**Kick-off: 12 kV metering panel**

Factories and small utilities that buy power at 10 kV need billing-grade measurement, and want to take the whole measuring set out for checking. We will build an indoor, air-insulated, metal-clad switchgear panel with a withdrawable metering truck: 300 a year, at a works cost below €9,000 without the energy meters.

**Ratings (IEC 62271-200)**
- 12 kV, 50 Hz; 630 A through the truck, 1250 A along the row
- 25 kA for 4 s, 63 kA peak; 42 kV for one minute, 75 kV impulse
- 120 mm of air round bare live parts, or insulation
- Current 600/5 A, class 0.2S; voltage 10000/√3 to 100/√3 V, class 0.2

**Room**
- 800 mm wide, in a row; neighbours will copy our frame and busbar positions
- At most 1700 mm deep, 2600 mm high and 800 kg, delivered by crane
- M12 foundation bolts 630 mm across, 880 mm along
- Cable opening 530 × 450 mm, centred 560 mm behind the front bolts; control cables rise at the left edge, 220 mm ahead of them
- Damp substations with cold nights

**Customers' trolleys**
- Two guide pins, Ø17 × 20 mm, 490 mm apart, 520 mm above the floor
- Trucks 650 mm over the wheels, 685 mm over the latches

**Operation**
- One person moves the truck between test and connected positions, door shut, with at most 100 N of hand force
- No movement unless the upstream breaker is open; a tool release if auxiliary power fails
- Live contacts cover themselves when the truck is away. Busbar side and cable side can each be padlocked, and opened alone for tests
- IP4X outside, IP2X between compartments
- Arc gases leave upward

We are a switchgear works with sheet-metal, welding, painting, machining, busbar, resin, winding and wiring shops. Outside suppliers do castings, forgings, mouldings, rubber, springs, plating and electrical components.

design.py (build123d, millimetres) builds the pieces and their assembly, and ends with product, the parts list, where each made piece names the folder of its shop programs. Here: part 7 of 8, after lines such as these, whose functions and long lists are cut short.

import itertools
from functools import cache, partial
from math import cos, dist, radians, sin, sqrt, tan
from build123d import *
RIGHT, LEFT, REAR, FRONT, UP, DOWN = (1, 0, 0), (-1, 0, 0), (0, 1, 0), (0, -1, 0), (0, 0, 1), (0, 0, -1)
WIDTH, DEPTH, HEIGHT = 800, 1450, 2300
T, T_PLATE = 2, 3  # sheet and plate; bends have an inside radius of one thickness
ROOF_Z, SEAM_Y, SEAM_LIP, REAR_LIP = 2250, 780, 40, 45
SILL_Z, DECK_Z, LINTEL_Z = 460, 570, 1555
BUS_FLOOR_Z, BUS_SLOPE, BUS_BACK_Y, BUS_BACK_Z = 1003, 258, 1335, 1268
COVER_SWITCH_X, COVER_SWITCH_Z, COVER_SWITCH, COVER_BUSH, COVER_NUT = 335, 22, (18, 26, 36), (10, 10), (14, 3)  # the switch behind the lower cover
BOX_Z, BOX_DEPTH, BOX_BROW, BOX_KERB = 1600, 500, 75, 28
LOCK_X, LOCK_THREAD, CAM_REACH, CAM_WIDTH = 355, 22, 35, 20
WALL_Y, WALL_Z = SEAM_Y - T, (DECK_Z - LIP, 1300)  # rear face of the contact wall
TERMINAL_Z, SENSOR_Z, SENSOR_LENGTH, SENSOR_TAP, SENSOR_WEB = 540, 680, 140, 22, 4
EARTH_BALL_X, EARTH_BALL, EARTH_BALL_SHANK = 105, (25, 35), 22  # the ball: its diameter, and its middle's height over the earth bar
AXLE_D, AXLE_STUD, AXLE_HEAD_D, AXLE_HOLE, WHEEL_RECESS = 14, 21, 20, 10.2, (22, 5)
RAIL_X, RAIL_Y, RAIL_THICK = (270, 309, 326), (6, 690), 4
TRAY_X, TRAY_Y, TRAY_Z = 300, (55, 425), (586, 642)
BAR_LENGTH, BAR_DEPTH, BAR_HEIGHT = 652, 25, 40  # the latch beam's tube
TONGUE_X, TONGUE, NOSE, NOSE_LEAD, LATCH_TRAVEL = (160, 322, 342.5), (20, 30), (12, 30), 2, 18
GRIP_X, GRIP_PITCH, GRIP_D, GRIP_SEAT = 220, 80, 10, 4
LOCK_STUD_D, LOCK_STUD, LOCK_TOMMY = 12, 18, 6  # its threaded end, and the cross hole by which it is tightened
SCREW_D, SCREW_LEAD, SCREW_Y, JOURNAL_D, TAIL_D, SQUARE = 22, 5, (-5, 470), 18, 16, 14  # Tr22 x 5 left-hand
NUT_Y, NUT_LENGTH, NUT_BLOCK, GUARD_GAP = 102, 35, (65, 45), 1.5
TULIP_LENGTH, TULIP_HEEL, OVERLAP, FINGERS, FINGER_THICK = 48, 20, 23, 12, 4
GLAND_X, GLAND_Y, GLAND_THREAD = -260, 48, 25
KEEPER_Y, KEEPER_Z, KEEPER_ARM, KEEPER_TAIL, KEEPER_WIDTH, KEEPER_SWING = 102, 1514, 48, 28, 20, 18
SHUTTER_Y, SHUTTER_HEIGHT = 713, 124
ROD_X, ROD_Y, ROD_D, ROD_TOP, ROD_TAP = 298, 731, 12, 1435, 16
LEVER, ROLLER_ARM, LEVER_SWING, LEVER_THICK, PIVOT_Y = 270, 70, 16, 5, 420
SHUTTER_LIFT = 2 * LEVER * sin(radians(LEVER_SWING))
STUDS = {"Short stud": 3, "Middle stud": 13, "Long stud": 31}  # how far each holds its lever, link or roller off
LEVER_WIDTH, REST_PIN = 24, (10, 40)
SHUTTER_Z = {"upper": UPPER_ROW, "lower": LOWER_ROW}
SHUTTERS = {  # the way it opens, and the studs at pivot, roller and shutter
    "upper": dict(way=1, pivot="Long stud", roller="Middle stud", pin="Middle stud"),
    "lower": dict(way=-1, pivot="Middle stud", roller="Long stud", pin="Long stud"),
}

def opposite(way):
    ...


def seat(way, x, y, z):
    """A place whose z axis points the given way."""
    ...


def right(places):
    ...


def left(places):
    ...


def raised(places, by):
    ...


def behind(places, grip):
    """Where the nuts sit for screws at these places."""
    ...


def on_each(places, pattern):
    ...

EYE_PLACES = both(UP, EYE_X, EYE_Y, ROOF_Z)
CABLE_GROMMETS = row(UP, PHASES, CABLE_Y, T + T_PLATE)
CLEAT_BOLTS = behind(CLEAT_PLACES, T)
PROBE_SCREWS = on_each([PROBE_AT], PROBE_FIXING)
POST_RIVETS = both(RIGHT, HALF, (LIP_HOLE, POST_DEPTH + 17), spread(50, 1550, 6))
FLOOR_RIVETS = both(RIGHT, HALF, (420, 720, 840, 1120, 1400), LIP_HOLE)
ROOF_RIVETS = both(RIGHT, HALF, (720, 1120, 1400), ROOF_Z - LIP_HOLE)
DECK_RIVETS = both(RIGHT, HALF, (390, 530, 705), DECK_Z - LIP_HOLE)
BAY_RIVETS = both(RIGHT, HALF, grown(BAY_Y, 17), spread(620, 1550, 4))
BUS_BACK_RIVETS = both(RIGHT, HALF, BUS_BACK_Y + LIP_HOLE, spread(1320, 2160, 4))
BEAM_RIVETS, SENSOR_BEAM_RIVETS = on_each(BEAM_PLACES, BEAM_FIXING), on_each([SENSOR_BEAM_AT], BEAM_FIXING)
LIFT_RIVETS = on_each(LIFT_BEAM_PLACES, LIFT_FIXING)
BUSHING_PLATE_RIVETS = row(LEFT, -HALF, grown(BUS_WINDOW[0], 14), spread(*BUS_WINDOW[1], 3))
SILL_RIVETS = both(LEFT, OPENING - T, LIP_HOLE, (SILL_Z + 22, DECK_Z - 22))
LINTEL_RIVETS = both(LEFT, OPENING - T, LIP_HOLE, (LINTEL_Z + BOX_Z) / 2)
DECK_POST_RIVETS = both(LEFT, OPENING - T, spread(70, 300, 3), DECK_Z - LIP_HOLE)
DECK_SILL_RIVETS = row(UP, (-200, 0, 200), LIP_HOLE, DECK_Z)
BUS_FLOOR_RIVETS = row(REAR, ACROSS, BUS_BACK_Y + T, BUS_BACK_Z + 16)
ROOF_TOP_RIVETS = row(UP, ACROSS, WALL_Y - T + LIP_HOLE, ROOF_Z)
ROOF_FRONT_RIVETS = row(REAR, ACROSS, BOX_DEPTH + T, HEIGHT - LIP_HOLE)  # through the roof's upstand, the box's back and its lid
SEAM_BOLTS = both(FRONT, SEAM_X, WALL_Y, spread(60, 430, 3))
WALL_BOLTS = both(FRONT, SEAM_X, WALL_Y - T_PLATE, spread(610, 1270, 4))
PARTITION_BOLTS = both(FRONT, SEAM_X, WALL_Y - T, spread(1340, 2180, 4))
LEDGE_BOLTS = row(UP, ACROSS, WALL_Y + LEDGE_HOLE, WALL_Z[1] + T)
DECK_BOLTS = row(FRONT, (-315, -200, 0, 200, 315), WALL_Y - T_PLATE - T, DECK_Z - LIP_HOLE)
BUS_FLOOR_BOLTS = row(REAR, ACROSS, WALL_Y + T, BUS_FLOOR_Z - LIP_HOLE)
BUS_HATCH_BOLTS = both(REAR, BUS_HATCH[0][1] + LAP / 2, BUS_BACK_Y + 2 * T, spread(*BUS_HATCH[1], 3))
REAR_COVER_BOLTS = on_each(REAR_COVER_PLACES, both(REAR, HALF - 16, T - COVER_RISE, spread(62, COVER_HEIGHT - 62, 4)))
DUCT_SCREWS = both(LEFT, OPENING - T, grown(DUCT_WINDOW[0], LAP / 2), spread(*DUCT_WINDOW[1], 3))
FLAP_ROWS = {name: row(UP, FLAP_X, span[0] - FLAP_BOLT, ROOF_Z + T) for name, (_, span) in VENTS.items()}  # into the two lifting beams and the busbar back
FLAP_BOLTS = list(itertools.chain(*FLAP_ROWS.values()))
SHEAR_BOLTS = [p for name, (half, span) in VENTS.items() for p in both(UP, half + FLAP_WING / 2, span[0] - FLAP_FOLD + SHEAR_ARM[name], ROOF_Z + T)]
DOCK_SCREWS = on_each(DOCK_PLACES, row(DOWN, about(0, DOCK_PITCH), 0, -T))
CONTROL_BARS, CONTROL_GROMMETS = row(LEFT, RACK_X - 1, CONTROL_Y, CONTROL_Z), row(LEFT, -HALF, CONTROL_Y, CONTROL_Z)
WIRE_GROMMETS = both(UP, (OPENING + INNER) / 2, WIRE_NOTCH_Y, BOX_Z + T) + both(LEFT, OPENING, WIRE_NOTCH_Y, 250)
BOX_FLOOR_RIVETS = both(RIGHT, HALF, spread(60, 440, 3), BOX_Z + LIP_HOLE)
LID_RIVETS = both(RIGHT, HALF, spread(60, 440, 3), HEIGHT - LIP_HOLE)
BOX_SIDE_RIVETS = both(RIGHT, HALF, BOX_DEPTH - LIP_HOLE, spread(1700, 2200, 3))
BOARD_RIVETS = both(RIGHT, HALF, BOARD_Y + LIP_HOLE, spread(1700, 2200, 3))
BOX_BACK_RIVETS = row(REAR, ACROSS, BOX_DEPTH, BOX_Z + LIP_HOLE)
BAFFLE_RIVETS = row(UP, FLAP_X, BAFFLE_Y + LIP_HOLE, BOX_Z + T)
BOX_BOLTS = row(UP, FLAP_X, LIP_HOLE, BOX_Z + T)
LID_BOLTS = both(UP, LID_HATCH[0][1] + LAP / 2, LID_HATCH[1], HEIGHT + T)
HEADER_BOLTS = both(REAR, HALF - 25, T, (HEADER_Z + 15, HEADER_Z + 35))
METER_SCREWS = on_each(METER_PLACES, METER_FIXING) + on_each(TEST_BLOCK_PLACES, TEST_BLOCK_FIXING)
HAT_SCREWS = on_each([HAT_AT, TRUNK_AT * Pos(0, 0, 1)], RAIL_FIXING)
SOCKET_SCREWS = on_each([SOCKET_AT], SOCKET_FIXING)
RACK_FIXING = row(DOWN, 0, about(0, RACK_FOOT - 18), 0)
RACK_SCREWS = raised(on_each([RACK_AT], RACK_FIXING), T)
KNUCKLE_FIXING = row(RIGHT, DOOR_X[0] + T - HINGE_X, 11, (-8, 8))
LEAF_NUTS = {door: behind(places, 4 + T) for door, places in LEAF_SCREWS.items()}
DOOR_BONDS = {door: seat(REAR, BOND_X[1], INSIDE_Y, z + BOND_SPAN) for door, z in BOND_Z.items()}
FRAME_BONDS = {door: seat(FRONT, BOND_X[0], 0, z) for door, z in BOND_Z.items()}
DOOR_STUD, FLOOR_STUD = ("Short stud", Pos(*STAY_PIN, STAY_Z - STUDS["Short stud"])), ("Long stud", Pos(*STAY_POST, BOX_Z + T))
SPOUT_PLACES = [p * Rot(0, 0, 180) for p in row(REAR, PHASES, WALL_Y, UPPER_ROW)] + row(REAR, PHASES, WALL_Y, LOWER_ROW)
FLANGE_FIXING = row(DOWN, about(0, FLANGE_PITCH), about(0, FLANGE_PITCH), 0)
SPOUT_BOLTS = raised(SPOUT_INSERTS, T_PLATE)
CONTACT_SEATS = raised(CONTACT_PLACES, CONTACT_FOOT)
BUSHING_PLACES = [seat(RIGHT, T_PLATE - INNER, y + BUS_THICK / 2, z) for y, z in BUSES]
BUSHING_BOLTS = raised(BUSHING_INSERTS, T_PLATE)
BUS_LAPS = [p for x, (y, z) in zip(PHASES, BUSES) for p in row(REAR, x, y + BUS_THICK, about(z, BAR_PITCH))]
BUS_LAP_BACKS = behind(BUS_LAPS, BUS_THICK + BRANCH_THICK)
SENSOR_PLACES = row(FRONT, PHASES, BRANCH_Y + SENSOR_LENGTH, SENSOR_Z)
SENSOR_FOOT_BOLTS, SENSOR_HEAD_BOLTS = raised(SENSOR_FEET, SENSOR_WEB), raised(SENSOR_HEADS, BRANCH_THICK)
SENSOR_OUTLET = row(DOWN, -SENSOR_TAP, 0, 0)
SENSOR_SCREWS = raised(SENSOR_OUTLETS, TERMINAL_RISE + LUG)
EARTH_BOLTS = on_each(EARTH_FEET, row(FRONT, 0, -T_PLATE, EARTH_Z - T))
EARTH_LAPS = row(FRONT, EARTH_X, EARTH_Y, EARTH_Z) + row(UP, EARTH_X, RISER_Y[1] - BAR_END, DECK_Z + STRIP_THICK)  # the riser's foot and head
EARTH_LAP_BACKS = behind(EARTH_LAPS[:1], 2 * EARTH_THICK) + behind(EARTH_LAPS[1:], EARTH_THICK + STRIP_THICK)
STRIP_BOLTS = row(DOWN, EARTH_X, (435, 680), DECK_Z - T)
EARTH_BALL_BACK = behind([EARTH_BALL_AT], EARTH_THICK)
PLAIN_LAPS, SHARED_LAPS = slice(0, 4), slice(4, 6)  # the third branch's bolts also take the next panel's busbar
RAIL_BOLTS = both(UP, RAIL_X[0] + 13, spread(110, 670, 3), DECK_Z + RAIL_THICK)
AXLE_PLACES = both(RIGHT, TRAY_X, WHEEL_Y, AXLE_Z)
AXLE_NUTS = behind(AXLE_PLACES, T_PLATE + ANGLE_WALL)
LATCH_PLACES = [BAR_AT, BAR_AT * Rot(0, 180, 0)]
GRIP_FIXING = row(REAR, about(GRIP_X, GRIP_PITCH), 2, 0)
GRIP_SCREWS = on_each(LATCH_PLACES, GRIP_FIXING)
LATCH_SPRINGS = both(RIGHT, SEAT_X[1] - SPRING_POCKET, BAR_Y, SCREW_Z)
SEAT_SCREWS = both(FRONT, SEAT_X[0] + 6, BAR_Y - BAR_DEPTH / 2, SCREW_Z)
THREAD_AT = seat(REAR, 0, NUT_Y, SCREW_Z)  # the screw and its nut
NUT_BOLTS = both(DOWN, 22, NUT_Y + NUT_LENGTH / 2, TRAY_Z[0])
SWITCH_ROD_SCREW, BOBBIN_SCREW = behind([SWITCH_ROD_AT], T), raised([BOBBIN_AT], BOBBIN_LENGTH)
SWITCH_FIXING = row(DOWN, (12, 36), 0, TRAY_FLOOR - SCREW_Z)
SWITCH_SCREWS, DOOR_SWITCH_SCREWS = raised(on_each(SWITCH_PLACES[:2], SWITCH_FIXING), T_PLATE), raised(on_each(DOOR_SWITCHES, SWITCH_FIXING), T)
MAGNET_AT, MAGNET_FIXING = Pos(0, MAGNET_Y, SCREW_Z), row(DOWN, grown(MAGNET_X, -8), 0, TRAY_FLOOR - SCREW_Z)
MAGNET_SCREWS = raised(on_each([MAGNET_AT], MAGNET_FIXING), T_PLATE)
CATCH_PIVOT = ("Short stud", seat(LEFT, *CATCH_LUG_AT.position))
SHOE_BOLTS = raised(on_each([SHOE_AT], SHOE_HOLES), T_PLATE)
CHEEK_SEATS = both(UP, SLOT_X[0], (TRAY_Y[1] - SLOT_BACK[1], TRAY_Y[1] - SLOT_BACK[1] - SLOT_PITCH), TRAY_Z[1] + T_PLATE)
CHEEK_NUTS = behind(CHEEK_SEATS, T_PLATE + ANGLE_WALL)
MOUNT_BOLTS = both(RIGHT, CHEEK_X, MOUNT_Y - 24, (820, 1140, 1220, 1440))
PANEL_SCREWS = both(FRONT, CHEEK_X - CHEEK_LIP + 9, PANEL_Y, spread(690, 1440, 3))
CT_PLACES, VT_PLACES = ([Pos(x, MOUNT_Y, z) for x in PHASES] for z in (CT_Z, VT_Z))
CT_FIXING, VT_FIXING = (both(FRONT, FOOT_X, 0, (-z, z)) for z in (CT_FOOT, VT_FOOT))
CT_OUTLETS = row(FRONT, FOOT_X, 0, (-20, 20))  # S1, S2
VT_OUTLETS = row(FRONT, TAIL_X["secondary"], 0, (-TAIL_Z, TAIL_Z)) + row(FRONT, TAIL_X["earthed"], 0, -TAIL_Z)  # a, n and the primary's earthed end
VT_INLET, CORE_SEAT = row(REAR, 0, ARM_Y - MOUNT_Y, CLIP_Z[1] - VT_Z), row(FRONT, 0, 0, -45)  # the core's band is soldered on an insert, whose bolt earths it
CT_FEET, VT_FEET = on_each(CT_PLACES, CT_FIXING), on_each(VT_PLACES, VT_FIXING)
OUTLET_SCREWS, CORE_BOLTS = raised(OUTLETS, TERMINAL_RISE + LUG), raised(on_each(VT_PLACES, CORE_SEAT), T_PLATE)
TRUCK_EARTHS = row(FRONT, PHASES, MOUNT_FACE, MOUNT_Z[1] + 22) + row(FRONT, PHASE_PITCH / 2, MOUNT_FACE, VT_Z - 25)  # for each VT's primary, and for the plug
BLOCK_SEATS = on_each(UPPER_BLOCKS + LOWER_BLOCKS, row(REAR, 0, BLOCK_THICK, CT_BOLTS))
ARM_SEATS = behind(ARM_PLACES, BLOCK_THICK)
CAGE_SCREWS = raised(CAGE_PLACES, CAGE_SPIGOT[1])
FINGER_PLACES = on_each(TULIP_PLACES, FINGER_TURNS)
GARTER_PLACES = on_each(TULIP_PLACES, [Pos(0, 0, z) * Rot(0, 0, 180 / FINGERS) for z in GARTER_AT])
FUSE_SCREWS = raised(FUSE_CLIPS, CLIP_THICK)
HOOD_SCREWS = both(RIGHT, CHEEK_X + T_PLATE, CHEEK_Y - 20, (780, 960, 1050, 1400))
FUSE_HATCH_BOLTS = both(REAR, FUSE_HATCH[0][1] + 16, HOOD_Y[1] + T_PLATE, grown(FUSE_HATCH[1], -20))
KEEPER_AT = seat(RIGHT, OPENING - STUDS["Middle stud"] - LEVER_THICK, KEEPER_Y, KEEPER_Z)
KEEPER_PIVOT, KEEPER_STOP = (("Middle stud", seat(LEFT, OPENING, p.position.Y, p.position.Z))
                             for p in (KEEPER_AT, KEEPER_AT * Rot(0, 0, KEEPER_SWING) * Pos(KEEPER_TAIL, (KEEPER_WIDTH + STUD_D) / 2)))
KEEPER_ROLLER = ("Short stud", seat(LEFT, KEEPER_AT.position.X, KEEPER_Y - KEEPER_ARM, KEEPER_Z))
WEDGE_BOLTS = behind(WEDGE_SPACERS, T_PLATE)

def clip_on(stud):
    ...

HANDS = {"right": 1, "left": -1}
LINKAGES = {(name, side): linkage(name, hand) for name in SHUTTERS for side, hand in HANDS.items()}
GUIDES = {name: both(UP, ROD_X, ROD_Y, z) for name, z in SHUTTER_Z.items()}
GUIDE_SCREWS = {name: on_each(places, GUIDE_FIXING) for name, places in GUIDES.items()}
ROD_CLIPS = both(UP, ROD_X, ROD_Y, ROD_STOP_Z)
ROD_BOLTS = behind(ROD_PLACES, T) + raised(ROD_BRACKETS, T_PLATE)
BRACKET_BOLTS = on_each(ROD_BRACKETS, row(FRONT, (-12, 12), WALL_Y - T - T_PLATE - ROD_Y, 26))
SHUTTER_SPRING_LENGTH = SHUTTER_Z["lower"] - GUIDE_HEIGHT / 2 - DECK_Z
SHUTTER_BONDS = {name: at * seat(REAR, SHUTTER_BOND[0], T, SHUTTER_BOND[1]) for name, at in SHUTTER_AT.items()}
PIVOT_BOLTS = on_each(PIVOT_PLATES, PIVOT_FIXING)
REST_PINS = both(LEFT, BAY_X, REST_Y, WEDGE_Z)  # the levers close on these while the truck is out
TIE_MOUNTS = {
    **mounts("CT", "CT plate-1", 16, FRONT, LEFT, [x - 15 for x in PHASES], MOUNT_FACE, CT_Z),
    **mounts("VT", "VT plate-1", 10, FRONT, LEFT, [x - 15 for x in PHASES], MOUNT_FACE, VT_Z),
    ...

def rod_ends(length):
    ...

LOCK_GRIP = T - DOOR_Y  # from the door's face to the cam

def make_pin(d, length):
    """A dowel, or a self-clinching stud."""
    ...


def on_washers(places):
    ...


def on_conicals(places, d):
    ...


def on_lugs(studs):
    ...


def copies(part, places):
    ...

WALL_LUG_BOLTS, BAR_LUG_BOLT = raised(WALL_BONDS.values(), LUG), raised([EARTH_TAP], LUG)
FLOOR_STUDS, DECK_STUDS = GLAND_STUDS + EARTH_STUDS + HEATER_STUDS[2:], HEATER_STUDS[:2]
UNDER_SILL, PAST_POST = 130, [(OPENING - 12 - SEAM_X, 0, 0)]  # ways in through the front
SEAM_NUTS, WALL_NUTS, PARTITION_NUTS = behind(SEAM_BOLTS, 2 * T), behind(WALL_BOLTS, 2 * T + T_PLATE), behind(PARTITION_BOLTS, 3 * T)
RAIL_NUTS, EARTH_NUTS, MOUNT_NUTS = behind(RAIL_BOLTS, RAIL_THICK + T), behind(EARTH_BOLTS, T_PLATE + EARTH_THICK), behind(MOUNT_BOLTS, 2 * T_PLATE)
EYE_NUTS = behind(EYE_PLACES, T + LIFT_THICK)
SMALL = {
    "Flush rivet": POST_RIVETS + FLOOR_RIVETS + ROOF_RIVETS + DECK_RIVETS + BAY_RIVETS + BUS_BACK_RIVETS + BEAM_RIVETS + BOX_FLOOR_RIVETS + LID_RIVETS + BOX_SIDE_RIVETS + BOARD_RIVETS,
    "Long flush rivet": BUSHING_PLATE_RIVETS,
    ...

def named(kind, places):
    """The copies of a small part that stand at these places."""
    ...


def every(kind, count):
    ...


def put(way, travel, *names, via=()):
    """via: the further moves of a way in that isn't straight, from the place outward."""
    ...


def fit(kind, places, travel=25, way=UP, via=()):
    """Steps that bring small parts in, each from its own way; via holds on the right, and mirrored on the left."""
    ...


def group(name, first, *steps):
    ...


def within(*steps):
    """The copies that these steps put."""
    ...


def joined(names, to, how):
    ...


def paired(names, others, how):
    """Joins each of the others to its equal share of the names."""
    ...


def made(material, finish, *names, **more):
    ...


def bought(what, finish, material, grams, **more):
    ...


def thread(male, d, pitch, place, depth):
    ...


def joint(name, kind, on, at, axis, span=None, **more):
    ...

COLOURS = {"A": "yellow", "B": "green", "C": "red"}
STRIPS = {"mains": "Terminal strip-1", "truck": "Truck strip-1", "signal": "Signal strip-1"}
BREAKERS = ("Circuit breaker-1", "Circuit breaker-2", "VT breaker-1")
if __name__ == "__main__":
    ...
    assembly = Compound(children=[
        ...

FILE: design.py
        *copies(make_pin(*REST_PIN), REST_PINS),  # Rest pin
    ])

    COATED, GREY, DARK, ZINC, RESIN = "zinc steel", "#b9c0c3 paint", "#363b45 paint", "zinc steel", "#8f2a20 plastic"
    HINGE, LOCK, SWITCH = "die-cast cabinet hinge 60", "quarter-turn cam lock M22, double-bit, grip 32", "plunger position switch with two make contacts 250 V 5 A, stroke 6, cable entries at end and top"
    DISPLAY, BOLT_LOCK = "switchgear status and live indicator with heater control 230 V 8 W", "solenoid door lock 230 V 4 W"
    CONNECTOR, ELBOW, DUCT = "58-pin latching secondary connector 500 V 16 A", "conduit elbow M25 with lock nut", "slotted wiring duct 40 x 80 with lid, 640 long"
    MAGNET, SLEEVE_COLOURS = "spring-locked solenoid bolt 230 V 6 W with manual release screw, bolt 8, stroke 8", {"A": "#d9b310 plastic", "B": "#1f7a3d plastic", "C": "#b3261e plastic"}
    PANEL_SWITCH = "panel-mount plunger switch M10 with lock nut, one make contact 250 V 5 A, stroke 8"
    pieces = {
        **made("galvanised steel DX51D", COATED,
               "Floor", "Right front side", "Left front side", "Right rear side", "Left rear side", "Right post", "Left post", "Right bay wall", "Left bay wall", "Sill", "Lintel",
               "Deck", "Cross beam", "Upper partition", "Busbar floor", "Busbar back", "Busbar hatch", "Duct cover", "Roof", "Truck flap", "Busbar flap", "Cable flap", "Box floor",
               "Right box side", "Left box side", "Box back", "Box lid", "Lid hatch", "Baffle", "Instrument plate", "Pane clamp", "Earth foot", "Rod bracket",
               "Right cheek", "Left cheek", "CT plate", "VT plate", "Plug cradle"),
        **made("steel DC01", GREY, "Lower door", "Truck door", "Instrument door", "Door stiffener", "Grille frame", "Window frame", "Stay bracket", "Rear cover", "Truck panel",
               "Catch striker"),
        **made("steel DC01", DARK, "Header", "Right header cap", "Left header cap"),
        **made("steel DC01", "#b3261e paint", "Shutter"),
        **made("mild steel S235", ZINC,
               "Docking block", "Lifting beam", "Right rail", "Left rail", "Guide rod", "Pivot plate", "Shutter lever", "Upper link", "Lower link", *STUDS, "Tray", "Right tray angle",
               "Left tray angle", "Latch beam", "Beam shelf", "Latch handle", "Spring seat", "Switch rod", "Crank socket", "Crank arm", "Shutter wedge", "Door stay", "Plug keeper",
               "Catch lug", "Door catch", "Sensor beam", "Screw guard", "Truck stop", "Lifting bollard"),
        **made("free-cutting steel 11SMnPb30", ZINC, "Wedge spacer", "Thrust collar", "Stop collar"),
        **made("steel C45", ZINC, "Wheel", "Roller", "Lead screw"),
        **made("steel C45", ZINC, "Stub axle", threads=[thread(True, 10, 1.5, Pos(0, 0, -4), AXLE_STUD - 4)]),
        **made("steel C45", ZINC, "Lock rod", threads=[thread(True, LOCK_STUD_D, 1.75, Pos(0, 0, 0), LOCK_STUD)]),
        **made("steel C45", ZINC, "Latch tongue", threads=[thread(False, LOCK_STUD_D, 1.75, seat(REAR, GRIP_X, TONGUE[0] / 2, 0), TONGUE[0])]),
        **made("stainless steel 304", "stainless steel", "Contact wall", "Shutter hasp", "Bushing plate", "Tulip cage"),
        **made("aluminium 5052-H32", "aluminium", "Gland plate"),
        **made("bronze CuSn12", "bronze", "Lead nut", "Screw bush", "Thrust washer"),
        **made("brass C360", "brass", "Insert M5", "Insert M8", "Insert M10", "Seat insert", "Inlet insert", "Head insert", "Switch cam"),
        **made("copper ETP", "copper", "Branch bar A", "Branch bar B", "Branch bar C", "Busbar", "Cable bar", "Earth bar", "Earth riser", "Earth strip", "CT primary", "CT terminal",
               "Upper block", "Lower block", "Control bar"),
        **made("copper ETP", "silver", "Fixed contact", "Contact arm", "Tulip finger", "Fuse stop"),
        **made("phosphor bronze", "silver", "Fuse clip", flexible=True),
        **made("copper CuCr1Zr", "silver", "Earth shoe"),
        **made("copper winding", "copper", "CT secondary", "VT secondary", "VT primary"),
        **made("grain-oriented electrical steel", "steel", "CT core", "VT core"),
        **made("insulation winding", "#c9b27c plastic", "VT former", "VT barrier"),
        **made("cast epoxy", RESIN, "Contact box", "Wall bushing", "Sensor post", "CT body", "VT body", "Arm sleeve"),
        **made("PC V0", "clear", "Lower hood", "Upper hood", "Hatch bar", "Fuse hatch"),
        **made("acetal (POM)", "white plastic", "Door stop", "Door buffer", "Shutter guide"),
        **made("acetal (POM)", "#14171d plastic", "Port bezel", "Port cover"),
        **made("acrylic", "#2c3548 plastic", "Title plate"),
        **made("acrylic", "#dfe0e8 plastic", "Mimic plate"),
        **made("acrylic", "#c3c8d3 plastic", "Notice plate"),
        **made("acrylic", "#d2a815 plastic", "Instruction plate", "Warning plate", "Lifting plate"),
        "Grille pane": bought("smoked toughened glass pane 320 x 200 x 5, EN 12150", "#0b0f12 plastic", "soda-lime glass", 800),
        **made("soda-lime glass", "#b2b8c6 plastic", "Meter pane"),
        **made("foam", "#55595c rubber", "Cross seal", "Lower seal", "Truck seal", "Instrument seal"),
        **made("spring steel", "steel", "Shutter spring", "Latch spring"),
        "Hinge leaf": bought(HINGE, "#1d2129 paint", "zinc", 75),
        "Hinge knuckle": bought(HINGE, "#1d2129 paint", "zinc", 40, threads=[thread(False, 5, 0.8, place, 6.5) for place in raised(KNUCKLE_FIXING, -T)]),
        "Lock housing": bought(LOCK, "#14181f paint", "zinc", 60, threads=[thread(True, LOCK_THREAD, 1.5, Pos(0, 0, 0), LOCK_GRIP - 4)]),
        "Lock nut": bought(LOCK, ZINC, "steel", 10, threads=[thread(False, LOCK_THREAD, 1.5, Pos(0, 0, 5), 5)]),
        "Lock insert": bought(LOCK, "#14181f paint", "zinc", 32),
        "Lock cam": bought(LOCK, ZINC, "steel", 28),
        "Indicator case": bought(DISPLAY, "#1b1f26 plastic", "ABS", 850),
        "Indicator face": bought(DISPLAY, "#e2e3e9 plastic", "PC", 22),
        "Indicator clamp": bought(DISPLAY, "black plastic", "ABS", 45),
        "Solenoid case": bought(BOLT_LOCK, ZINC, "zinc", 420),
        "Solenoid bolt": bought(BOLT_LOCK, "blackened steel", "steel", 90),
        "Solenoid bezel": bought(BOLT_LOCK, "#2e3039 paint", "zinc", 120),
        "Solenoid face": bought(BOLT_LOCK, "aluminium", "aluminium", 13),
        "Solenoid button": bought(BOLT_LOCK, "#8c1424 plastic", "ABS", 1),
        "Asset tag": bought("self-adhesive RFID asset tag 52 x 70", "#394158 plastic", "PVC", 5),
        "Heater": bought("aluminium anti-condensation heater 230 V 100 W with thermal cut-out", "aluminium", "aluminium", 320),
        "Energy meter": bought("three-phase energy meter 3 x 57.7/100 V 1.5(6) A 2 W", "#d9dad4 plastic", "PC", 1900),
        "Test block": bought("sealable meter test block 500 V 25 A", "#3a3d40 plastic", "PC", 380),
        "Hat rail": bought("DIN rail 35 x 7.5, slotted, 640 long", ZINC, "steel", 220),
        "Wire duct": bought(DUCT, "grey plastic", "PVC", 190),
        "Wire duct lid": bought(DUCT, "grey plastic", "PVC", 70),
        "Tie mount": bought("self-adhesive cable tie mount 20 x 20", "white plastic", "PA6", 1),
        "Humidity probe": bought("temperature and humidity sensor 5 V 0.01 W with its lead", "white plastic", "ABS", 40),
        "Terminal strip": bought("strip of 20 clip-on rail terminals 4 mm2 800 V 32 A, six of them earth terminals, with bridges and end clamps", "#8d9194 plastic", "PA6", 230),
        "Truck strip": bought("strip of 26 clip-on rail terminals 4 mm2 800 V 32 A, one of them an earth terminal, with bridges and end clamps", "#8d9194 plastic", "PA6", 290),
        "Signal strip": bought("strip of 8 clip-on rail terminals 4 mm2 800 V 32 A, two of them earth terminals, with end clamps", "#8d9194 plastic", "PA6", 110),
        "Circuit breaker": bought("clip-on two-pole miniature circuit breaker 230 V 6 A", "white plastic", "PA6", 220),
        "VT breaker": bought("clip-on three-pole miniature circuit breaker 400 V 2 A, curve Z, sealable", "white plastic", "PA6", 330),
        "Bar terminal": bought("two-way screw clamp terminal for control bars 8, 500 V 63 A", "#3a3d40 plastic", "PA6", 210, threads=[thread(False, 4, 0.7, place, 10) for place in RACK_FIXING]),
        "Control sleeve": bought("adhesive-lined heat-shrink sleeve 12/4, 600 V", "black plastic", "TPE", 22),
        "Secondary socket": bought(CONNECTOR, "#2a2d31 plastic", "PA6", 260),
        "Secondary plug": bought(CONNECTOR, "#2a2d31 plastic", "PA6", 340),
        "Hose elbow": bought(ELBOW, "black plastic", "PA6", 35, threads=[thread(True, GLAND_THREAD, 1.5, Pos(0, 0, 0), 12)]),
        "Elbow nut": bought(ELBOW, "black plastic", "PA6", 3, threads=[thread(False, GLAND_THREAD, 1.5, Pos(0, 0, 6), 6)]),
        "Switch case": bought(SWITCH, "black plastic", "PA6", 70, threads=[thread(False, 4, 0.7, place, 10) for place in SWITCH_FIXING]),
        "Switch plunger": bought(SWITCH, "steel", "steel", 6),
        "Cover switch": bought(PANEL_SWITCH, "black plastic", "PA6", 25, threads=[thread(True, COVER_BUSH[0], 0.75, Pos(0, 0, COVER_BUSH[1]), COVER_BUSH[1])]),
        "Cover switch nut": bought(PANEL_SWITCH, ZINC, "steel", 2, threads=[thread(False, COVER_BUSH[0], 0.75, Pos(0, 0, COVER_NUT[1]), COVER_NUT[1])]),
        "Blocking magnet": bought(MAGNET, ZINC, "steel", 380, threads=[thread(False, 5, 0.8, place, 10) for place in MAGNET_FIXING]),
        "Blocking bolt": bought(MAGNET, "steel", "steel", 22),
        "Wheel bush": bought("PTFE-lined wrapped bush 14 x 16 x 15", "bronze", "bronze", 5),
        "Fuse": bought("sand-filled HV fuse 12 kV 0.5 A, 192 between caps", "#ece7da plastic", "porcelain", 1100),
        "Sensor capacitor": bought("ceramic rod capacitor 12 kV 20 pF with tinned copper leads", "#ece7da plastic", "ceramic", 80),
        "Core band": bought("tinned steel core band 19 x 0.5 with its seal", "steel", "steel", 45, flexible=True),
        "Garter spring": bought("stainless garter spring, coil 5, wire 1, free length 150", "stainless steel", "stainless spring steel 301", 12, flexible=True),
        "Crank grip": bought("revolving handle 22 x 63 with an M8 stud", "black plastic", "PA6", 45, threads=[thread(True, 8, 1.25, Pos(0, 0, 0), 10)]),
        "Crank clip": bought("self-adhesive tool clip 28", "black plastic", "PA6", 2, flexible=True),
        "Cable grommet": bought("cone grommet for a 60 hole", "black rubber", "rubber", 25),
        "Cable cleat": bought("two-bolt cable cleat 26 to 38", "black plastic", "PA6", 190, threads=[thread(False, 10, 1.5, seat(DOWN, 0, 0, 0), 20.5)]),
        "Wire grommet": bought("open grommet for a 40 hole", "black rubber", "rubber", 4),
        "Blind grommet": bought("blind grommet for a 50 hole", "black rubber", "rubber", 7),
        "Deck grommet": bought("open grommet for a 16 hole", "black rubber", "rubber", 1),
        "Eye bolt": bought("eye bolt DIN 580 M16", ZINC, "steel", 280, threads=[thread(True, 16, 2, Pos(0, 0, 0), 27)]),
        "Nylon bolt": bought("nylon hexagon bolt M6 x 16", "white plastic", "PA6", 1, threads=[thread(True, 6, 1, Pos(0, 0, 0), 16)]),
        "Flange bolt": bought("hexagon flange bolt DIN 6921 M6 x 8", ZINC, "steel", 6, threads=[thread(True, 6, 1, Pos(0, 0, 0), 8)]),
        "Nylon flap bolt": bought("nylon hexagon bolt M3 x 8", "white plastic", "PA6", 0.1, threads=[thread(True, 3, 0.5, Pos(0, 0, 0), 8)]),
        "Flange screw": bought("flanged button head screw ISO 7380-2 M8 x 12 with a locking patch", "stainless steel", "stainless steel 304", 9, threads=[thread(True, 8, 1.25, Pos(0, 0, 0), 12)]),
        "Flush rivet": bought("countersunk steel blind rivet 4.8 x 10", ZINC, "steel", 2, set=True),
        "Long flush rivet": bought("countersunk steel blind rivet 4.8 x 12", ZINC, "steel", 2, set=True),
        "Beam rivet": bought("countersunk steel blind rivet 4.8 x 14", ZINC, "steel", 2, set=True),
        "Dome rivet": bought("steel blind rivet 4.8 x 10", ZINC, "steel", 2, set=True),
        "Long dome rivet": bought("steel blind rivet 4.8 x 12", ZINC, "steel", 2, set=True),
        "Conical washer M10": bought("conical spring washer DIN 6796 for M10", ZINC, "steel", 6),
        "Conical washer M12": bought("conical spring washer DIN 6796 for M12", ZINC, "steel", 12),
        "Press stud": {"bought": "STUD M6x16"},
        "Pane stud": {"bought": "STUD M4x10"},
        "Earth stud": bought("earthing weld stud M6 x 12 with a 14 flange", "copper", "steel", 4, threads=[thread(True, 6, 1, Pos(0, 0, 12), 11)]),
        "Earth nut": bought("serrated flange lock nut DIN 6923 M6", ZINC, "steel", 3, threads=[thread(False, 6, 1, Pos(0, 0, 6), 6)]),
        "Ball stud": bought("earthing ball stud 25 with an M12 x 22 thread", "copper", "copper ETP", 148, threads=[thread(True, 12, 1.75, Pos(0, 0, 0), EARTH_BALL_SHANK)]),
        "Stud clip": {"bought": "DIN6799 8"},
        "Rod clip": {"bought": "DIN6799 9"},
        "Collar pin": {"bought": "ISO2338 5x30"},
        "Rest pin": {"bought": "ISO2338 10x40"},
    }
    for kind, standard in {"Bolt": "ISO4017", "Screw": "ISO7380", "Cap screw": "ISO4762", "Nut": "ISO4032", "Washer": "ISO7089", "Clinch nut": "CLINCH"}.items():
        pieces |= {name: {"bought": name.replace(kind, standard), "finish": "blackened steel" if "M3" in name else ZINC} for name in SMALL if name.startswith(f"{kind} M")}
    pieces["Nut M10"]["bought"] = "ISO7040 M10"

    # Sheets get their clinch nuts, studs and tie mounts before they are fitted.
    joins = []
    bonded = {"Left post-1": [FRAME_BONDS["lower"], FRAME_BONDS["truck"]], "Left box side-1": [FRAME_BONDS["instrument"]], "VT plate-1": TRUCK_EARTHS,
              **{f"{door.title()} door-1": [place] for door, place in DOOR_BONDS.items()}, **{f"Shutter-{n}": [place] for n, place in enumerate(SHUTTER_BONDS.values(), 1)}}

    def bond(sheet):
        joins.extend(joined(named("Earth stud", bonded.get(sheet, [])), sheet, "weld"))
        return fit("Earth stud", bonded.get(sheet, []), 30)

    def clinch(bolts):
        return "Clinch nut M6", behind(bolts, 2 * T)

    def stick(*sheets):
        return fit("Tie mount", [place for sheet, place, _ in TIE_MOUNTS.values() if sheet in sheets], 40)

    pressed = {
        "Floor": [("Press stud", FLOOR_STUDS)],
        "Right front side": [],
        "Left front side": [],
        "Deck": [("Press stud", DECK_STUDS)],
        "Right post": [clinch(right(DUCT_SCREWS))],
        "Left post": [clinch(left(DUCT_SCREWS)), ("Clinch nut M5", LEAF_NUTS["lower"] + LEAF_NUTS["truck"])],
        "Right rear side": [clinch(right(REAR_COVER_BOLTS))],
        "Left rear side": [clinch(left(REAR_COVER_BOLTS))],
        "Lintel": [clinch(BOX_BOLTS)],
        "Busbar back": [clinch(BUS_HATCH_BOLTS + raised(FLAP_ROWS["cable"], -T))],
        "Box lid": [clinch(LID_BOLTS)],
        "Left box side": [("Clinch nut M5", LEAF_NUTS["instrument"])],
        "Right header cap": [clinch(right(HEADER_BOLTS))],
        "Left header cap": [clinch(left(HEADER_BOLTS))],
    }
    sheets = [group(sheet, f"{sheet}-1", *bond(f"{sheet}-1"), *[step for kind, places in rows for step in fit(kind, places, 20, DOWN if kind == "Press stud" else UP)], *stick(f"{sheet}-1"))
              for sheet, rows in pressed.items()]
    joins += [join for sheet, rows in pressed.items() for kind, places in rows for join in joined(named(kind, places), f"{sheet}-1", "press")]
    joins += [[f"Tie mount-{n}", sheet, "glue"] for n, (sheet, _, _) in enumerate(TIE_MOUNTS.values(), 1)]

    # Resin is cast round its inserts, cores and windings.
    def cast(name, resin, inserts, *inner):
        joins.extend(joined([*within(*inner), *inserts], resin, "overmould"))
        return {"group": name, "steps": [*inner, put(UP, 30, *inserts), put(REAR, 250, resin)]}

    def cast_in(at, **patterns):
        return [name for size, pattern in patterns.items() for name in named(f"Insert {size}", on_each([at], pattern))]

    def soldered(copy, kind, at, pattern):
        """The steps that put inserts on the ends of that copy."""
        joins.extend(joined(named(kind, on_each([at], pattern)), copy, "solder"))
        return fit(kind, on_each([at], pattern))

    spouts = [cast(f"contact box {n}", f"Contact box-{n}", [f"Seat insert-{n}", *cast_in(at, M8=FLANGE_FIXING)]) for n, at in enumerate(SPOUT_PLACES, 1)]
    bushings = [cast(f"bushing {n}", f"Wall bushing-{n}", cast_in(at, M8=FLANGE_FIXING)) for n, at in enumerate(BUSHING_PLACES, 1)]
    sensors = [cast(f"sensor {n}", f"Sensor post-{n}", cast_in(at, M10=rod_ends(SENSOR_LENGTH)[:1]), {"put": [capacitor]},
                    *soldered(capacitor, "Head insert", at, rod_ends(SENSOR_LENGTH)[1:]), *soldered(capacitor, "Insert M5", at, SENSOR_OUTLET))
               for n, (at, capacitor) in enumerate(zip(SENSOR_PLACES, every("Sensor capacitor", 3)), 1)]
    transformers = []
    for n, (ct, vt) in enumerate(zip(CT_PLACES, VT_PLACES), 1):
        ends, halves = ([f"{kind}-{2 * n - 1}", f"{kind}-{2 * n}"] for kind in ("CT terminal", "VT core"))
        layers, band = [f"VT {layer}-{n}" for layer in ("former", "secondary", "barrier", "primary")], f"Core band-{n}"
        transformers += [
            cast(f"CT {n}", f"CT body-{n}", cast_in(ct, M10=CT_FIXING),
                 {"put": [f"CT core-{n}"]}, {"put": [f"CT secondary-{n}"], "in_place": "wound"}, put(UP, 140, f"CT primary-{n}"), put(UP, 30, ends[0]), put(DOWN, 30, ends[1]),
                 *soldered(f"CT secondary-{n}", "Insert M5", ct, CT_OUTLETS)),
            cast(f"VT {n}", f"VT body-{n}", cast_in(vt, M10=VT_FIXING),
                 {"put": layers[:1]}, *[{"put": [layer], "in_place": "wound"} for layer in layers[1:]], put(UP, 80, halves[0]), put(DOWN, 80, halves[1]), {"put": [band], "in_place": "tied"},
                 *soldered(band, "Insert M8", vt, CORE_SEAT), *soldered(layers[1], "Insert M5", vt, VT_OUTLETS[:2]),
                 *soldered(layers[3], "Insert M5", vt, VT_OUTLETS[2:]), *soldered(layers[3], "Inlet insert", vt, VT_INLET)),
        ]
        joins += [[f"CT secondary-{n}", f"CT core-{n}", "glue"], *joined(ends, f"CT primary-{n}", "solder")]  # varnished; silver-brazed
        joins += [[band, half, "clamp"] for half in halves]

    def built(*groups):
        return [f"@{g['group']}" for g in groups]

    def ahead(places):
        return [p for p in places if p.position.Y < SEAM_Y]

    def astern(places):
        return [p for p in places if p.position.Y > SEAM_Y]

    def bolt_laps(faces, backs, travel, length=40):
        return [*fit("Washer M12", faces), *fit(f"Bolt M12x{length}", on_washers(faces), length + 5), *fit("Conical washer M12", backs, travel), *fit("Nut M12", on_conicals(backs, 12), travel)]

    shell = [
        *sheets, *spouts, *bushings, *sensors,
        group("contact wall", "Contact wall-1", put(FRONT, 30, "Shutter hasp-1"), put(REAR, 80, *built(*spouts)), *fit("Bolt M8x16", SPOUT_BOLTS)),
        group("bushing side", "@Left rear side", put(RIGHT, 60, "Bushing plate-1"), *fit("Long flush rivet", BUSHING_PLATE_RIVETS),
              put(RIGHT, 150, *built(*bushings)), *fit("Bolt M8x16", BUSHING_BOLTS)),
        group("sensor beam", "Sensor beam-1", put(FRONT, 30, *built(*sensors)), *fit("Bolt M10x20", SENSOR_FOOT_BOLTS), *fit("Screw M5x8", SENSOR_SCREWS)),
        group("cleat beam", "Cross beam-2", put(FRONT, 30, *every("Cable cleat", 3)), *fit("Bolt M10x20", CLEAT_BOLTS)),
        {"put": ["@Floor"]}, put(FRONT, 30, "Cover switch-1"), put(REAR, 30, "Cover switch nut-1"),
        put(UP, 50, "Gland plate-1", "Heater-2", *every("Earth foot", 2)), *fit("Cable grommet", CABLE_GROMMETS), *fit("Nut M6", raised(FLOOR_STUDS, T + T_PLATE)),
        put(REAR, 30, "Earth bar-1"), *fit("Bolt M8x25", EARTH_BOLTS, 30), *fit("Nut M8", EARTH_NUTS), *fit("Bolt M6x8", BAR_LUG_BOLT),
        put(REAR, 30, "Ball stud-1"), *fit("Conical washer M12", EARTH_BALL_BACK), *fit("Nut M12", on_conicals(EARTH_BALL_BACK, 12)),
        put(UP, 50, "@Right post", "@Left post"), *[put(REAR, 45, f"Switch case-{n}", f"Switch plunger-{n}", via=[(80, 0, 0)]) for n in (3, 4)], *fit("Screw M4x10", DOOR_SWITCH_SCREWS),
        put(FRONT, 50, "Sill-1", "@Lintel"), *fit("Dome rivet", SILL_RIVETS + LINTEL_RIVETS),
        put(REAR, 50, *every("Docking block", 2)), *fit("Screw M6x12", DOCK_SCREWS),
        put(REAR, 340, "@Deck"), *fit("Dome rivet", DECK_POST_RIVETS + DECK_SILL_RIVETS),
        put(DOWN, 50, "Cross beam-1"), put(UP, 30, "Heater-1", "Deck grommet-1"), *fit("Nut M6", raised(DECK_STUDS, T + T_PLATE)),
        put(DOWN, 40, "Earth riser-1"), put(UP, 20, "Earth strip-1"), *fit("Bolt M6x12", STRIP_BOLTS, UNDER_SILL), *bolt_laps(EARTH_LAPS, EARTH_LAP_BACKS, UNDER_SILL),
        put(RIGHT, 50, "@Right front side"), put(LEFT, 50, "@Left front side"),
        *fit("Flush rivet", POST_RIVETS + DECK_RIVETS + ahead(FLOOR_RIVETS + BEAM_RIVETS)),
        put(UP, ROOF_Z - WALL_Z[0], "@contact wall"), *fit("Bolt M6x8", DECK_BOLTS, via=[(0, 0, -100), (0, 250, 0)]), *fit("Bolt M6x8", WALL_LUG_BOLTS),
        put(UP, ROOF_Z - WALL_Z[1], "Upper partition-1"), *fit("Bolt M6x8", LEDGE_BOLTS, via=[(0, 250, 0)]),
        put(REAR, 250, "Busbar floor-1"), *fit("Bolt M6x8", BUS_FLOOR_BOLTS),
        put(REAR, 50, "@Busbar back"), *fit("Dome rivet", BUS_FLOOR_RIVETS),
        put(RIGHT, 50, "@Right rear side"), put(LEFT, 50, "@cleat beam", "@sensor beam", "Cross beam-3"), put(LEFT, 130, "@bushing side"),
        *fit("Flush rivet", BUS_BACK_RIVETS + astern(FLOOR_RIVETS + BEAM_RIVETS)), *fit("Beam rivet", SENSOR_BEAM_RIVETS),
        *fit("Bolt M8x16", SEAM_BOLTS + WALL_BOLTS + PARTITION_BOLTS, via=PAST_POST),
        *fit("Nut M8", SEAM_NUTS + [p for p in WALL_NUTS if p.position.Z < BUS_FLOOR_Z], via=PAST_POST), *fit("Nut M8", PARTITION_NUTS + [p for p in WALL_NUTS if p.position.Z > BUS_FLOOR_Z], 40),
    ]
    joins.append(["Shutter hasp-1", "Contact wall-1", "weld"])  # spot welds

    # The bars are sleeved on the bench.
    def sleeved(bar, phase, *kinds):
        sleeves = [f"{kind} sleeve {phase}" for kind in kinds]
        for kind, sleeve in zip(kinds, sleeves):
            pieces[sleeve] = {"bought": f"adhesive-lined heat-shrink sleeve 12 kV, {COLOURS[phase]}, cut for the {kind.lower()}", "finish": SLEEVE_COLOURS[phase], "material": "TPE"}
            joins.append([f"{sleeve}-1", bar, "glue"])
        return group(f"sleeved {bar}", bar, *[{"put": [f"{sleeve}-1"], "along": bar} for sleeve in sleeves])

    branches = [sleeved(f"Branch bar {phase}-1", phase, "Branch") for phase in COLOURS]
    buses = [sleeved("Busbar-1", "A", "Bushing", "Busbar"), sleeved("Busbar-2", "B", "Bushing", "Busbar"), sleeved("Busbar-3", "C", "Bushing")]
    copper = [
        *branches, *buses,
        put(DOWN, 300, *every("Cable bar", 3)), *fit("Bolt M10x25", SENSOR_HEAD_BOLTS, 30, via=[(0, 0, -300)]),
        put(LEFT, 820, *built(*buses)), *[put(FRONT, 1, bar, via=[(0, 0, 180), (0, -20, 0)]) for bar in built(*branches)],
        put(FRONT, 220, *every("Fixed contact", 6)), *fit("Conical washer M10", CONTACT_SEATS, 200), *fit("Cap screw M10x65", on_conicals(CONTACT_SEATS, 10), 240),
        *bolt_laps(BUS_LAPS[PLAIN_LAPS], BUS_LAP_BACKS[PLAIN_LAPS], 30), *bolt_laps(BUS_LAPS[SHARED_LAPS], BUS_LAP_BACKS[SHARED_LAPS], 30, 50),
    ]

    # Shutters and their levers
    def pinned(*studs):
        """The studs' copies, and those of their clips."""
        return [named(kind, [place])[0] for kind, place in studs], named("Stud clip", [clip_on(s) for s in studs])

    def weld_in(host, *studs):
        joins.extend(joined(pinned(*studs)[0], host, "weld"))  # plug welds
        return [step for kind, place in studs for step in fit(kind, [place])]

    def clip(*studs):
        return fit("Stud clip", [clip_on(s) for s in studs], 15, LEFT)

    bodies, joints, stops, loops, followers = {"frame": []}, [], [], [], []
    shutters = [group(f"{side} rail", f"{side.title()} rail-1", put(UP, 40, f"Truck stop-{n}")) for n, side in enumerate(HANDS, 1)]
    shutters += [put(UP, 40, f"@{side} rail", via=[(-20 * hand, 0, 0), (0, -RAIL_Y[1] - 10, 0)]) for side, hand in HANDS.items()]
    shutters += [*fit("Bolt M8x16", RAIL_BOLTS), *fit("Nut M8", RAIL_NUTS, UNDER_SILL)]
    for n, (side, hand) in enumerate(HANDS.items(), 1):
        mine = right if hand > 0 else left
        joins.append([f"Rest pin-{n}", f"Pivot plate-{n}", "press"])
        shutters += [
            group(f"{side} pivots", f"Pivot plate-{n}", *weld_in(f"Pivot plate-{n}", *[LINKAGES[name, side]["pivot"] for name in SHUTTERS]), put((-hand, 0, 0), 20, f"Rest pin-{n}")),
            group(f"{side} bay wall", f"{side.title()} bay wall-1", put((-hand, 0, 0), 20, f"@{side} pivots"), *fit("Bolt M6x8", mine(PIVOT_BOLTS))),
            put(UP, BOX_Z - DECK_Z, f"@{side} bay wall"), *fit("Flush rivet", mine(BAY_RIVETS)),
        ]
    shutters += [put(UP, 20, *every("Guide rod", 2)), *fit("Bolt M6x16", ROD_BOLTS[:2], UNDER_SILL), put(UP, ROD_TOP - DECK_Z + 10, *every("Shutter spring", 2))]

    for n, name in reversed(list(enumerate(SHUTTERS, 1))):
        way, pins, guides = SHUTTERS[name]["way"], [LINKAGES[name, side][role] for side in HANDS for role in ("low", "high")], every("Shutter guide", 2 * n)[-2:]
        plate = group(f"{name} shutter", f"Shutter-{n}", *weld_in(f"Shutter-{n}", *pins), *bond(f"Shutter-{n}"), *fit("Earth nut", on_lugs([SHUTTER_BONDS[name]]), 30),
                      put(REAR, 40, *guides), *fit("Screw M5x12", GUIDE_SCREWS[name]))
        shutters += [plate, put(UP, ROD_TOP - SHUTTER_Z[name] + SHUTTER_HEIGHT, *built(plate)), *fit("Rod clip", ROD_CLIPS if way < 0 else [], 15, LEFT)]
        bodies[f"{name} shutter"] = within(plate) + pinned(*pins)[1]
        joints.append(joint(f"{name} shutter", "slide", "frame", GUIDES[name][0], (0, 0, way), [0, SHUTTER_LIFT]))
        stops.append({"joint": f"{name} shutter", "at": 0, "between": [guides[0], "Rod clip-2" if way > 0 else "Rod clip-1"]})
    shutters += [put(UP, SHUTTER_SPRING_LENGTH + 10, "Shutter spring-3", "Shutter spring-4")]
    shutters += [put(UP, 20, *every("Rod bracket", 2)), *fit("Bolt M6x16", ROD_BOLTS[2:] + BRACKET_BOLTS), *fit("Nut M6", behind(BRACKET_BOLTS, T + T_PLATE))]
    shutters += [put((hand, 0, 0), 9, f"Upper link-{n}", f"Lower link-{n}") for n, hand in enumerate(HANDS.values(), 1)]
    for n, ((name, side), gear) in reversed(list(enumerate(LINKAGES.items(), 1))):
        lever, link_copy, outward = f"{side} {name} lever", f"{name.title()} link-{2 - n % 2}", (HANDS[side], 0, 0)
        arm = group(lever, f"Shutter lever-{n}", *weld_in(f"Shutter lever-{n}", gear["roller"], gear["tip"]), put(opposite(outward), 12, f"Roller-{n}"), *clip(gear["roller"]))
        shutters += [arm, put(opposite(outward), 60, *built(arm)), *clip(*[gear[role] for role in ("pivot", "tip", "low", "high")])]
        bodies[lever] = within(arm) + pinned(gear["tip"])[1]
        bodies[f"{name} shutter"].append(link_copy)
        joints.append(joint(lever, "hinge", "frame", gear["lever"], (SHUTTERS[name]["way"], 0, 0), [0, 2 * LEVER_SWING]))
        followers.append({"joint": lever, "between": [f"Roller-{n}", f"Shutter wedge-{2 - n % 2}"], "toward": -1})
    followers += [{"joint": f"{name} shutter", "between": [f"{name.title()} link-1", *pinned(LINKAGES[name, "right"]["tip"])[0]], "toward": -1} for name in SHUTTERS]

    keeper = group("plug keeper", "Plug keeper-1", *weld_in("Plug keeper-1", KEEPER_ROLLER), put(LEFT, 12, "Roller-5"), *clip(KEEPER_ROLLER))
    bodies["plug keeper"] = within(keeper)
    joints.append(joint("plug keeper", "hinge", "frame", KEEPER_AT * Pos(0, 0, LEVER_THICK / 2), RIGHT, [0, KEEPER_SWING]))
    stops.append({"joint": "plug keeper", "at": KEEPER_SWING, "between": ["Plug keeper-1", *pinned(KEEPER_STOP)[0]]})
    followers.append({"joint": "plug keeper", "between": ["Roller-5", "Plug cradle-1"], "toward": 1})

    control_bars = [group(f"control bar {n}", f"Control bar-{n}", put(LEFT, WIDTH, f"Control sleeve-{n}")) for n in (1, 2)]
    joins += paired(every("Control sleeve", 2), every("Control bar", 2), "glue") + joined(every("Control bar", 2), "Bar terminal-1", "clamp")
    cover_ribs = every("Door stiffener", 6)[2:]
    rear_covers = [group(f"rear cover {n}", f"Rear cover-{n}", put(FRONT, 30, *cover_ribs[2 * n - 2 : 2 * n])) for n in (1, 2)]
    joins += paired(cover_ribs, every("Rear cover", 2), "weld")  # spot welds
    top = [
        *weld_in("Right post-1", KEEPER_PIVOT, KEEPER_STOP), keeper, put(LEFT, 60, *built(keeper)), *clip(KEEPER_PIVOT, KEEPER_STOP),
        group("instrument plate", "Instrument plate-1", put(FRONT, 20, "Hat rail-1", "Wire duct-1", *every("Energy meter", 2), *every("Test block", 2)),
              *fit("Screw M4x10", METER_SCREWS + HAT_SCREWS), put(RIGHT, 380, "VT breaker-1"), put(RIGHT, 280, "Truck strip-1"), put(RIGHT, 160, "Signal strip-1"),
              put(LEFT, 300, "Terminal strip-1"), put(LEFT, 160, "Circuit breaker-2"), put(LEFT, 120, "Circuit breaker-1")),
        group("instrument box", "Box floor-1", put(DOWN, 30, "Baffle-1", "Secondary socket-1"), *fit("Dome rivet", BAFFLE_RIVETS), *fit("Screw M4x10", SOCKET_SCREWS),
              *weld_in("Box floor-1", FLOOR_STUD), *fit("Wire grommet", WIRE_GROMMETS[:2]), *stick("Box floor-1"),
              put(REAR, 50, "Box back-1"), put(RIGHT, 80, "Right box side-1"), put(LEFT, 30, "@instrument plate"), put(LEFT, 80, "@Left box side"), put(UP, 80, "@Box lid"),
              *fit("Flush rivet", BOX_FLOOR_RIVETS + LID_RIVETS + BOX_SIDE_RIVETS + BOARD_RIVETS), *fit("Dome rivet", BOX_BACK_RIVETS),
              put(LEFT, 150, "Bar terminal-1"), *fit("Screw M4x10", RACK_SCREWS), *fit("Deck grommet", CONTROL_GROMMETS), put(LEFT, 25, "Blind grommet-1")),
        put(UP, 130, "@instrument box"), *fit("Bolt M6x12", BOX_BOLTS, 60), put(LEFT, 30, "Humidity probe-1"), *fit("Screw M4x10", PROBE_SCREWS, 40),
        *fit("Wire grommet", WIRE_GROMMETS[2:]), put(FRONT, 100, "Wire duct lid-1"),
        put(LEFT, 30, "Duct cover-1"), put(RIGHT, 30, "Duct cover-2"), *fit("Screw M6x12", DUCT_SCREWS),
        group("roof with eyes", "Roof-1", put(DOWN, 60, *every("Lifting beam", 2)), *fit("Eye bolt", EYE_PLACES, 35), *fit("Nut M16", EYE_NUTS, 60)),
        put(UP, 20, "@roof with eyes", via=[(0, 3, 0), (0, 0, 70)]), *fit("Beam rivet", LIFT_RIVETS), *fit("Flush rivet", ROOF_RIVETS), *fit("Dome rivet", ROOF_TOP_RIVETS),
        *fit("Long dome rivet", ROOF_FRONT_RIVETS),
        put(UP, 20, "Truck flap-1", "Busbar flap-1", "Cable flap-1", "Lifting plate-1"), *fit("Bolt M6x12", FLAP_BOLTS), *fit("Nylon flap bolt", SHEAR_BOLTS),
        put(REAR, 130, "Busbar hatch-1"), *fit("Bolt M6x12", BUS_HATCH_BOLTS),
        *rear_covers, put(REAR, 30, *built(*rear_covers)), *fit("Bolt M6x12", REAR_COVER_BOLTS),
        group("header", "Header-1", put(RIGHT, 50, "@Right header cap"), put(LEFT, 50, "@Left header cap")),
        put(FRONT, 30, "@header"), *fit("Bolt M6x12", HEADER_BOLTS, via=[(-80, 0, -100)]),
    ]
    joins += joined(["Right header cap-1", "Left header cap-1"], "Header-1", "weld") + joined([*STRIPS.values(), *BREAKERS], "Hat rail-1", "clamp")

    # Chassis and truck
    beam = group("beam", "Latch beam-1", put(DOWN, 20, "Beam shelf-1"), put(DOWN, 20, "Truck stop-3", "Truck stop-4"), put(UP, 40, "Catch lug-1"), *weld_in("Catch lug-1", CATCH_PIVOT),
                 put(REAR, 30, "Screw bush-1"), put(LEFT, 15, "Door catch-1", via=[(0, 0, 50)]), *clip(CATCH_PIVOT),
                 *[put((hand, 0, 0), BAR_LENGTH / 2, f"{kind}-{n}") for kind in ("Spring seat", "Latch spring", "Latch tongue") for n, hand in enumerate(HANDS.values(), 1)],
                 *fit("Screw M6x12", SEAT_SCREWS), put(FRONT, 20, *every("Latch handle", 2)), *fit("Cap screw M5x16", GRIP_SCREWS, 30),
                 put(REAR, 20, *every("Lock rod", 2), "Switch rod-1"), put(REAR, 20, "Switch cam-1"), *fit("Screw M6x12", SWITCH_ROD_SCREW, 40), *fit("Cap screw M6x35", BOBBIN_SCREW, 40))
    wheels = [group(f"bushed wheel {n}", f"Wheel-{n}", put(-Plane(place).z_dir, 20, f"Wheel bush-{n}")) for n, place in enumerate(AXLE_PLACES, 1)]
    chassis = group("chassis", "Tray-1", put(UP, 60, "Right tray angle-1", "Left tray angle-1", "Screw guard-1"),
                    put(RIGHT, 20, *built(*wheels[:2])), put(LEFT, 20, *built(*wheels[2:])), put(RIGHT, 50, "Stub axle-1", "Stub axle-2"), put(LEFT, 50, "Stub axle-3", "Stub axle-4"),
                    *fit("Nut M10", AXLE_NUTS, 60), put(FRONT, NUT_LENGTH + 2, "Lead nut-1", via=[(0, 0, 60)]), *fit("Bolt M8x16", NUT_BOLTS),
                    put(DOWN, 20, "Earth shoe-1"), *fit("Bolt M6x12", SHOE_BOLTS, 70),
                    {**put(FRONT, SCREW_Y[1] - TRAY_Y[0], "Lead screw-1"), "lead": -SCREW_LEAD, "at": list(THREAD_AT.position)},
                    put(FRONT, 70, "Thrust washer-1"), put(FRONT, 360, "@beam"), put(FRONT, 40, "Thrust washer-2"), put(FRONT, 40, "Thrust collar-1"), put(REAR, 180, "Stop collar-1"),
                    put(UP, 40, *every("Collar pin", 2)), put(RIGHT, 20, "Switch case-1", "Switch plunger-1"), put(RIGHT, 20, "Switch case-2", "Switch plunger-2"), *fit("Screw M4x10", SWITCH_SCREWS),
                    put(LEFT, 9, "Blocking magnet-1", "Blocking bolt-1", via=[(0, 0, 70)]), *fit("Screw M5x12", MAGNET_SCREWS))
    top_plate = group("top plate", "VT plate-1", put(UP, 20, "Plug cradle-1"), *bond("VT plate-1"))
    cover = group("upper cover", "Upper hood-1", put(FRONT, 300, *every("Hatch bar", 2)))
    arms = [group(f"arm {n}", f"Contact arm-{n}", put(FRONT, 20, bar), *fit("Conical washer M12", [place]), *fit("Bolt M12x40", on_conicals([place], 12), 45), put(REAR, 330, f"Arm sleeve-{n}"))
            for n, (bar, place) in enumerate(zip(every("Upper block", 3) + every("Lower block", 3), ARM_SEATS), 1)]
    fingers = every("Tulip finger", len(FINGER_PLACES))
    cheeks = [group(f"{side} cheek", f"{side.title()} cheek-1", put((hand, 0, 0), 20, f"Lifting bollard-{n}")) for n, (side, hand) in enumerate(HANDS.items(), 1)]
    truck = group("truck", "@chassis", put(UP, 20, *built(*cheeks)),
                  *fit("Washer M12", CHEEK_SEATS), *fit("Bolt M12x25", on_washers(CHEEK_SEATS), 30), *fit("Nut M12", CHEEK_NUTS, 35, via=[(-65, 0, 0)]),
                  put(REAR, 170, "CT plate-1", "@top plate"), *fit("Bolt M8x16", MOUNT_BOLTS), *fit("Nut M8", MOUNT_NUTS, 40),
                  put(RIGHT, 20, "Wedge spacer-1", "Wedge spacer-2"), put(LEFT, 20, "Wedge spacer-3", "Wedge spacer-4"),
                  put(RIGHT, 20, "Shutter wedge-1"), put(LEFT, 20, "Shutter wedge-2"), *fit("Bolt M8x25", WEDGE_BOLTS, 30),
                  put(REAR, 100, *built(*transformers)), *fit("Bolt M10x20", raised(CT_FEET + VT_FEET, T_PLATE)), *fit("Bolt M8x16", CORE_BOLTS),
                  *fit("Screw M5x8", OUTLET_SCREWS), *fit("Earth nut", on_lugs(TRUCK_EARTHS), 30), *stick("CT plate-1", "VT plate-1"),
                  put(REAR, 30, *built(*arms)), *fit("Conical washer M10", BLOCK_SEATS), *fit("Bolt M10x30", on_conicals(BLOCK_SEATS, 10), 35),
                  put(REAR, 20, *every("Fuse stop", 6)), put(REAR, 50, *every("Fuse clip", 6)), *fit("Screw M8x12", FUSE_SCREWS, 70), put(REAR, 60, *every("Fuse", 3)),
                  put(REAR, 520, "Lower hood-1", "@upper cover"), *fit("Flange bolt", HOOD_SCREWS), put(REAR, 20, "Fuse hatch-1"), *fit("Nylon bolt", FUSE_HATCH_BOLTS),
                  put(REAR, 20, *every("Tulip cage", 6)), *fit("Flange screw", CAGE_SCREWS),
                  *[put(Plane(place).x_dir, 20, *fingers[k::FINGERS]) for k, place in enumerate(FINGER_PLACES[:FINGERS])],
                  {"put": every("Garter spring", len(GARTER_PLACES)), "in_place": "opened"},
                  put(UP, 20, "Hose elbow-1"), put(DOWN, 20, "Elbow nut-1", via=[(60, 0, 0)]), put(FRONT, 30, "Truck panel-1"), *fit("Screw M6x12", PANEL_SCREWS))
    joins += [
        *joined(["Right tray angle-1", "Left tray angle-1", "Screw guard-1"], "Tray-1", "weld"), *joined(["Beam shelf-1", "Catch lug-1"], "Latch beam-1", "weld"),
        *paired(every("Truck stop", 4), ["Right rail-1", "Left rail-1", "Beam shelf-1", "Beam shelf-1"], "weld"), *paired(every("Lifting bollard", 2), ["Right cheek-1", "Left cheek-1"], "weld"),
        ["Screw bush-1", "Latch beam-1", "press"], *paired(every("Wheel bush", 4), every("Wheel", 4), "press"), *joined(every("Hatch bar", 2), "Upper hood-1", "glue"),
        ["Plug cradle-1", "VT plate-1", "weld"], *joined(every("Collar pin", 2), "Lead screw-1", "press"), *[[f"Fuse-{k % 3 + 1}", f"Fuse clip-{k + 1}", "snap"] for k in range(6)],
    ]
    bodies["crank"] = ["Lead screw-1", "Thrust collar-1", "Stop collar-1", *every("Collar pin", 2), *every("Thrust washer", 2)]
    unlatched = {}
    for n, (side, hand) in enumerate(HANDS.items(), 1):
        latch = f"{side} latch"
        bodies[latch] = [f"Latch tongue-{n}", f"Latch handle-{n}", f"Lock rod-{n}", *named("Cap screw M5x16", on_each([LATCH_PLACES[n - 1]], GRIP_FIXING))]
        joints.append(joint(latch, "slide", "withdrawal", LATCH_SPRINGS[n - 1], (-hand, 0, 0), [0, LATCH_TRAVEL]))
        stops += [{"joint": latch, "at": end, "between": [f"Latch handle-{n}", "Latch beam-1"]} for end in (0, LATCH_TRAVEL)]
        unlatched |= dict.fromkeys(bodies[latch], [-hand * LATCH_TRAVEL, 0, 0])
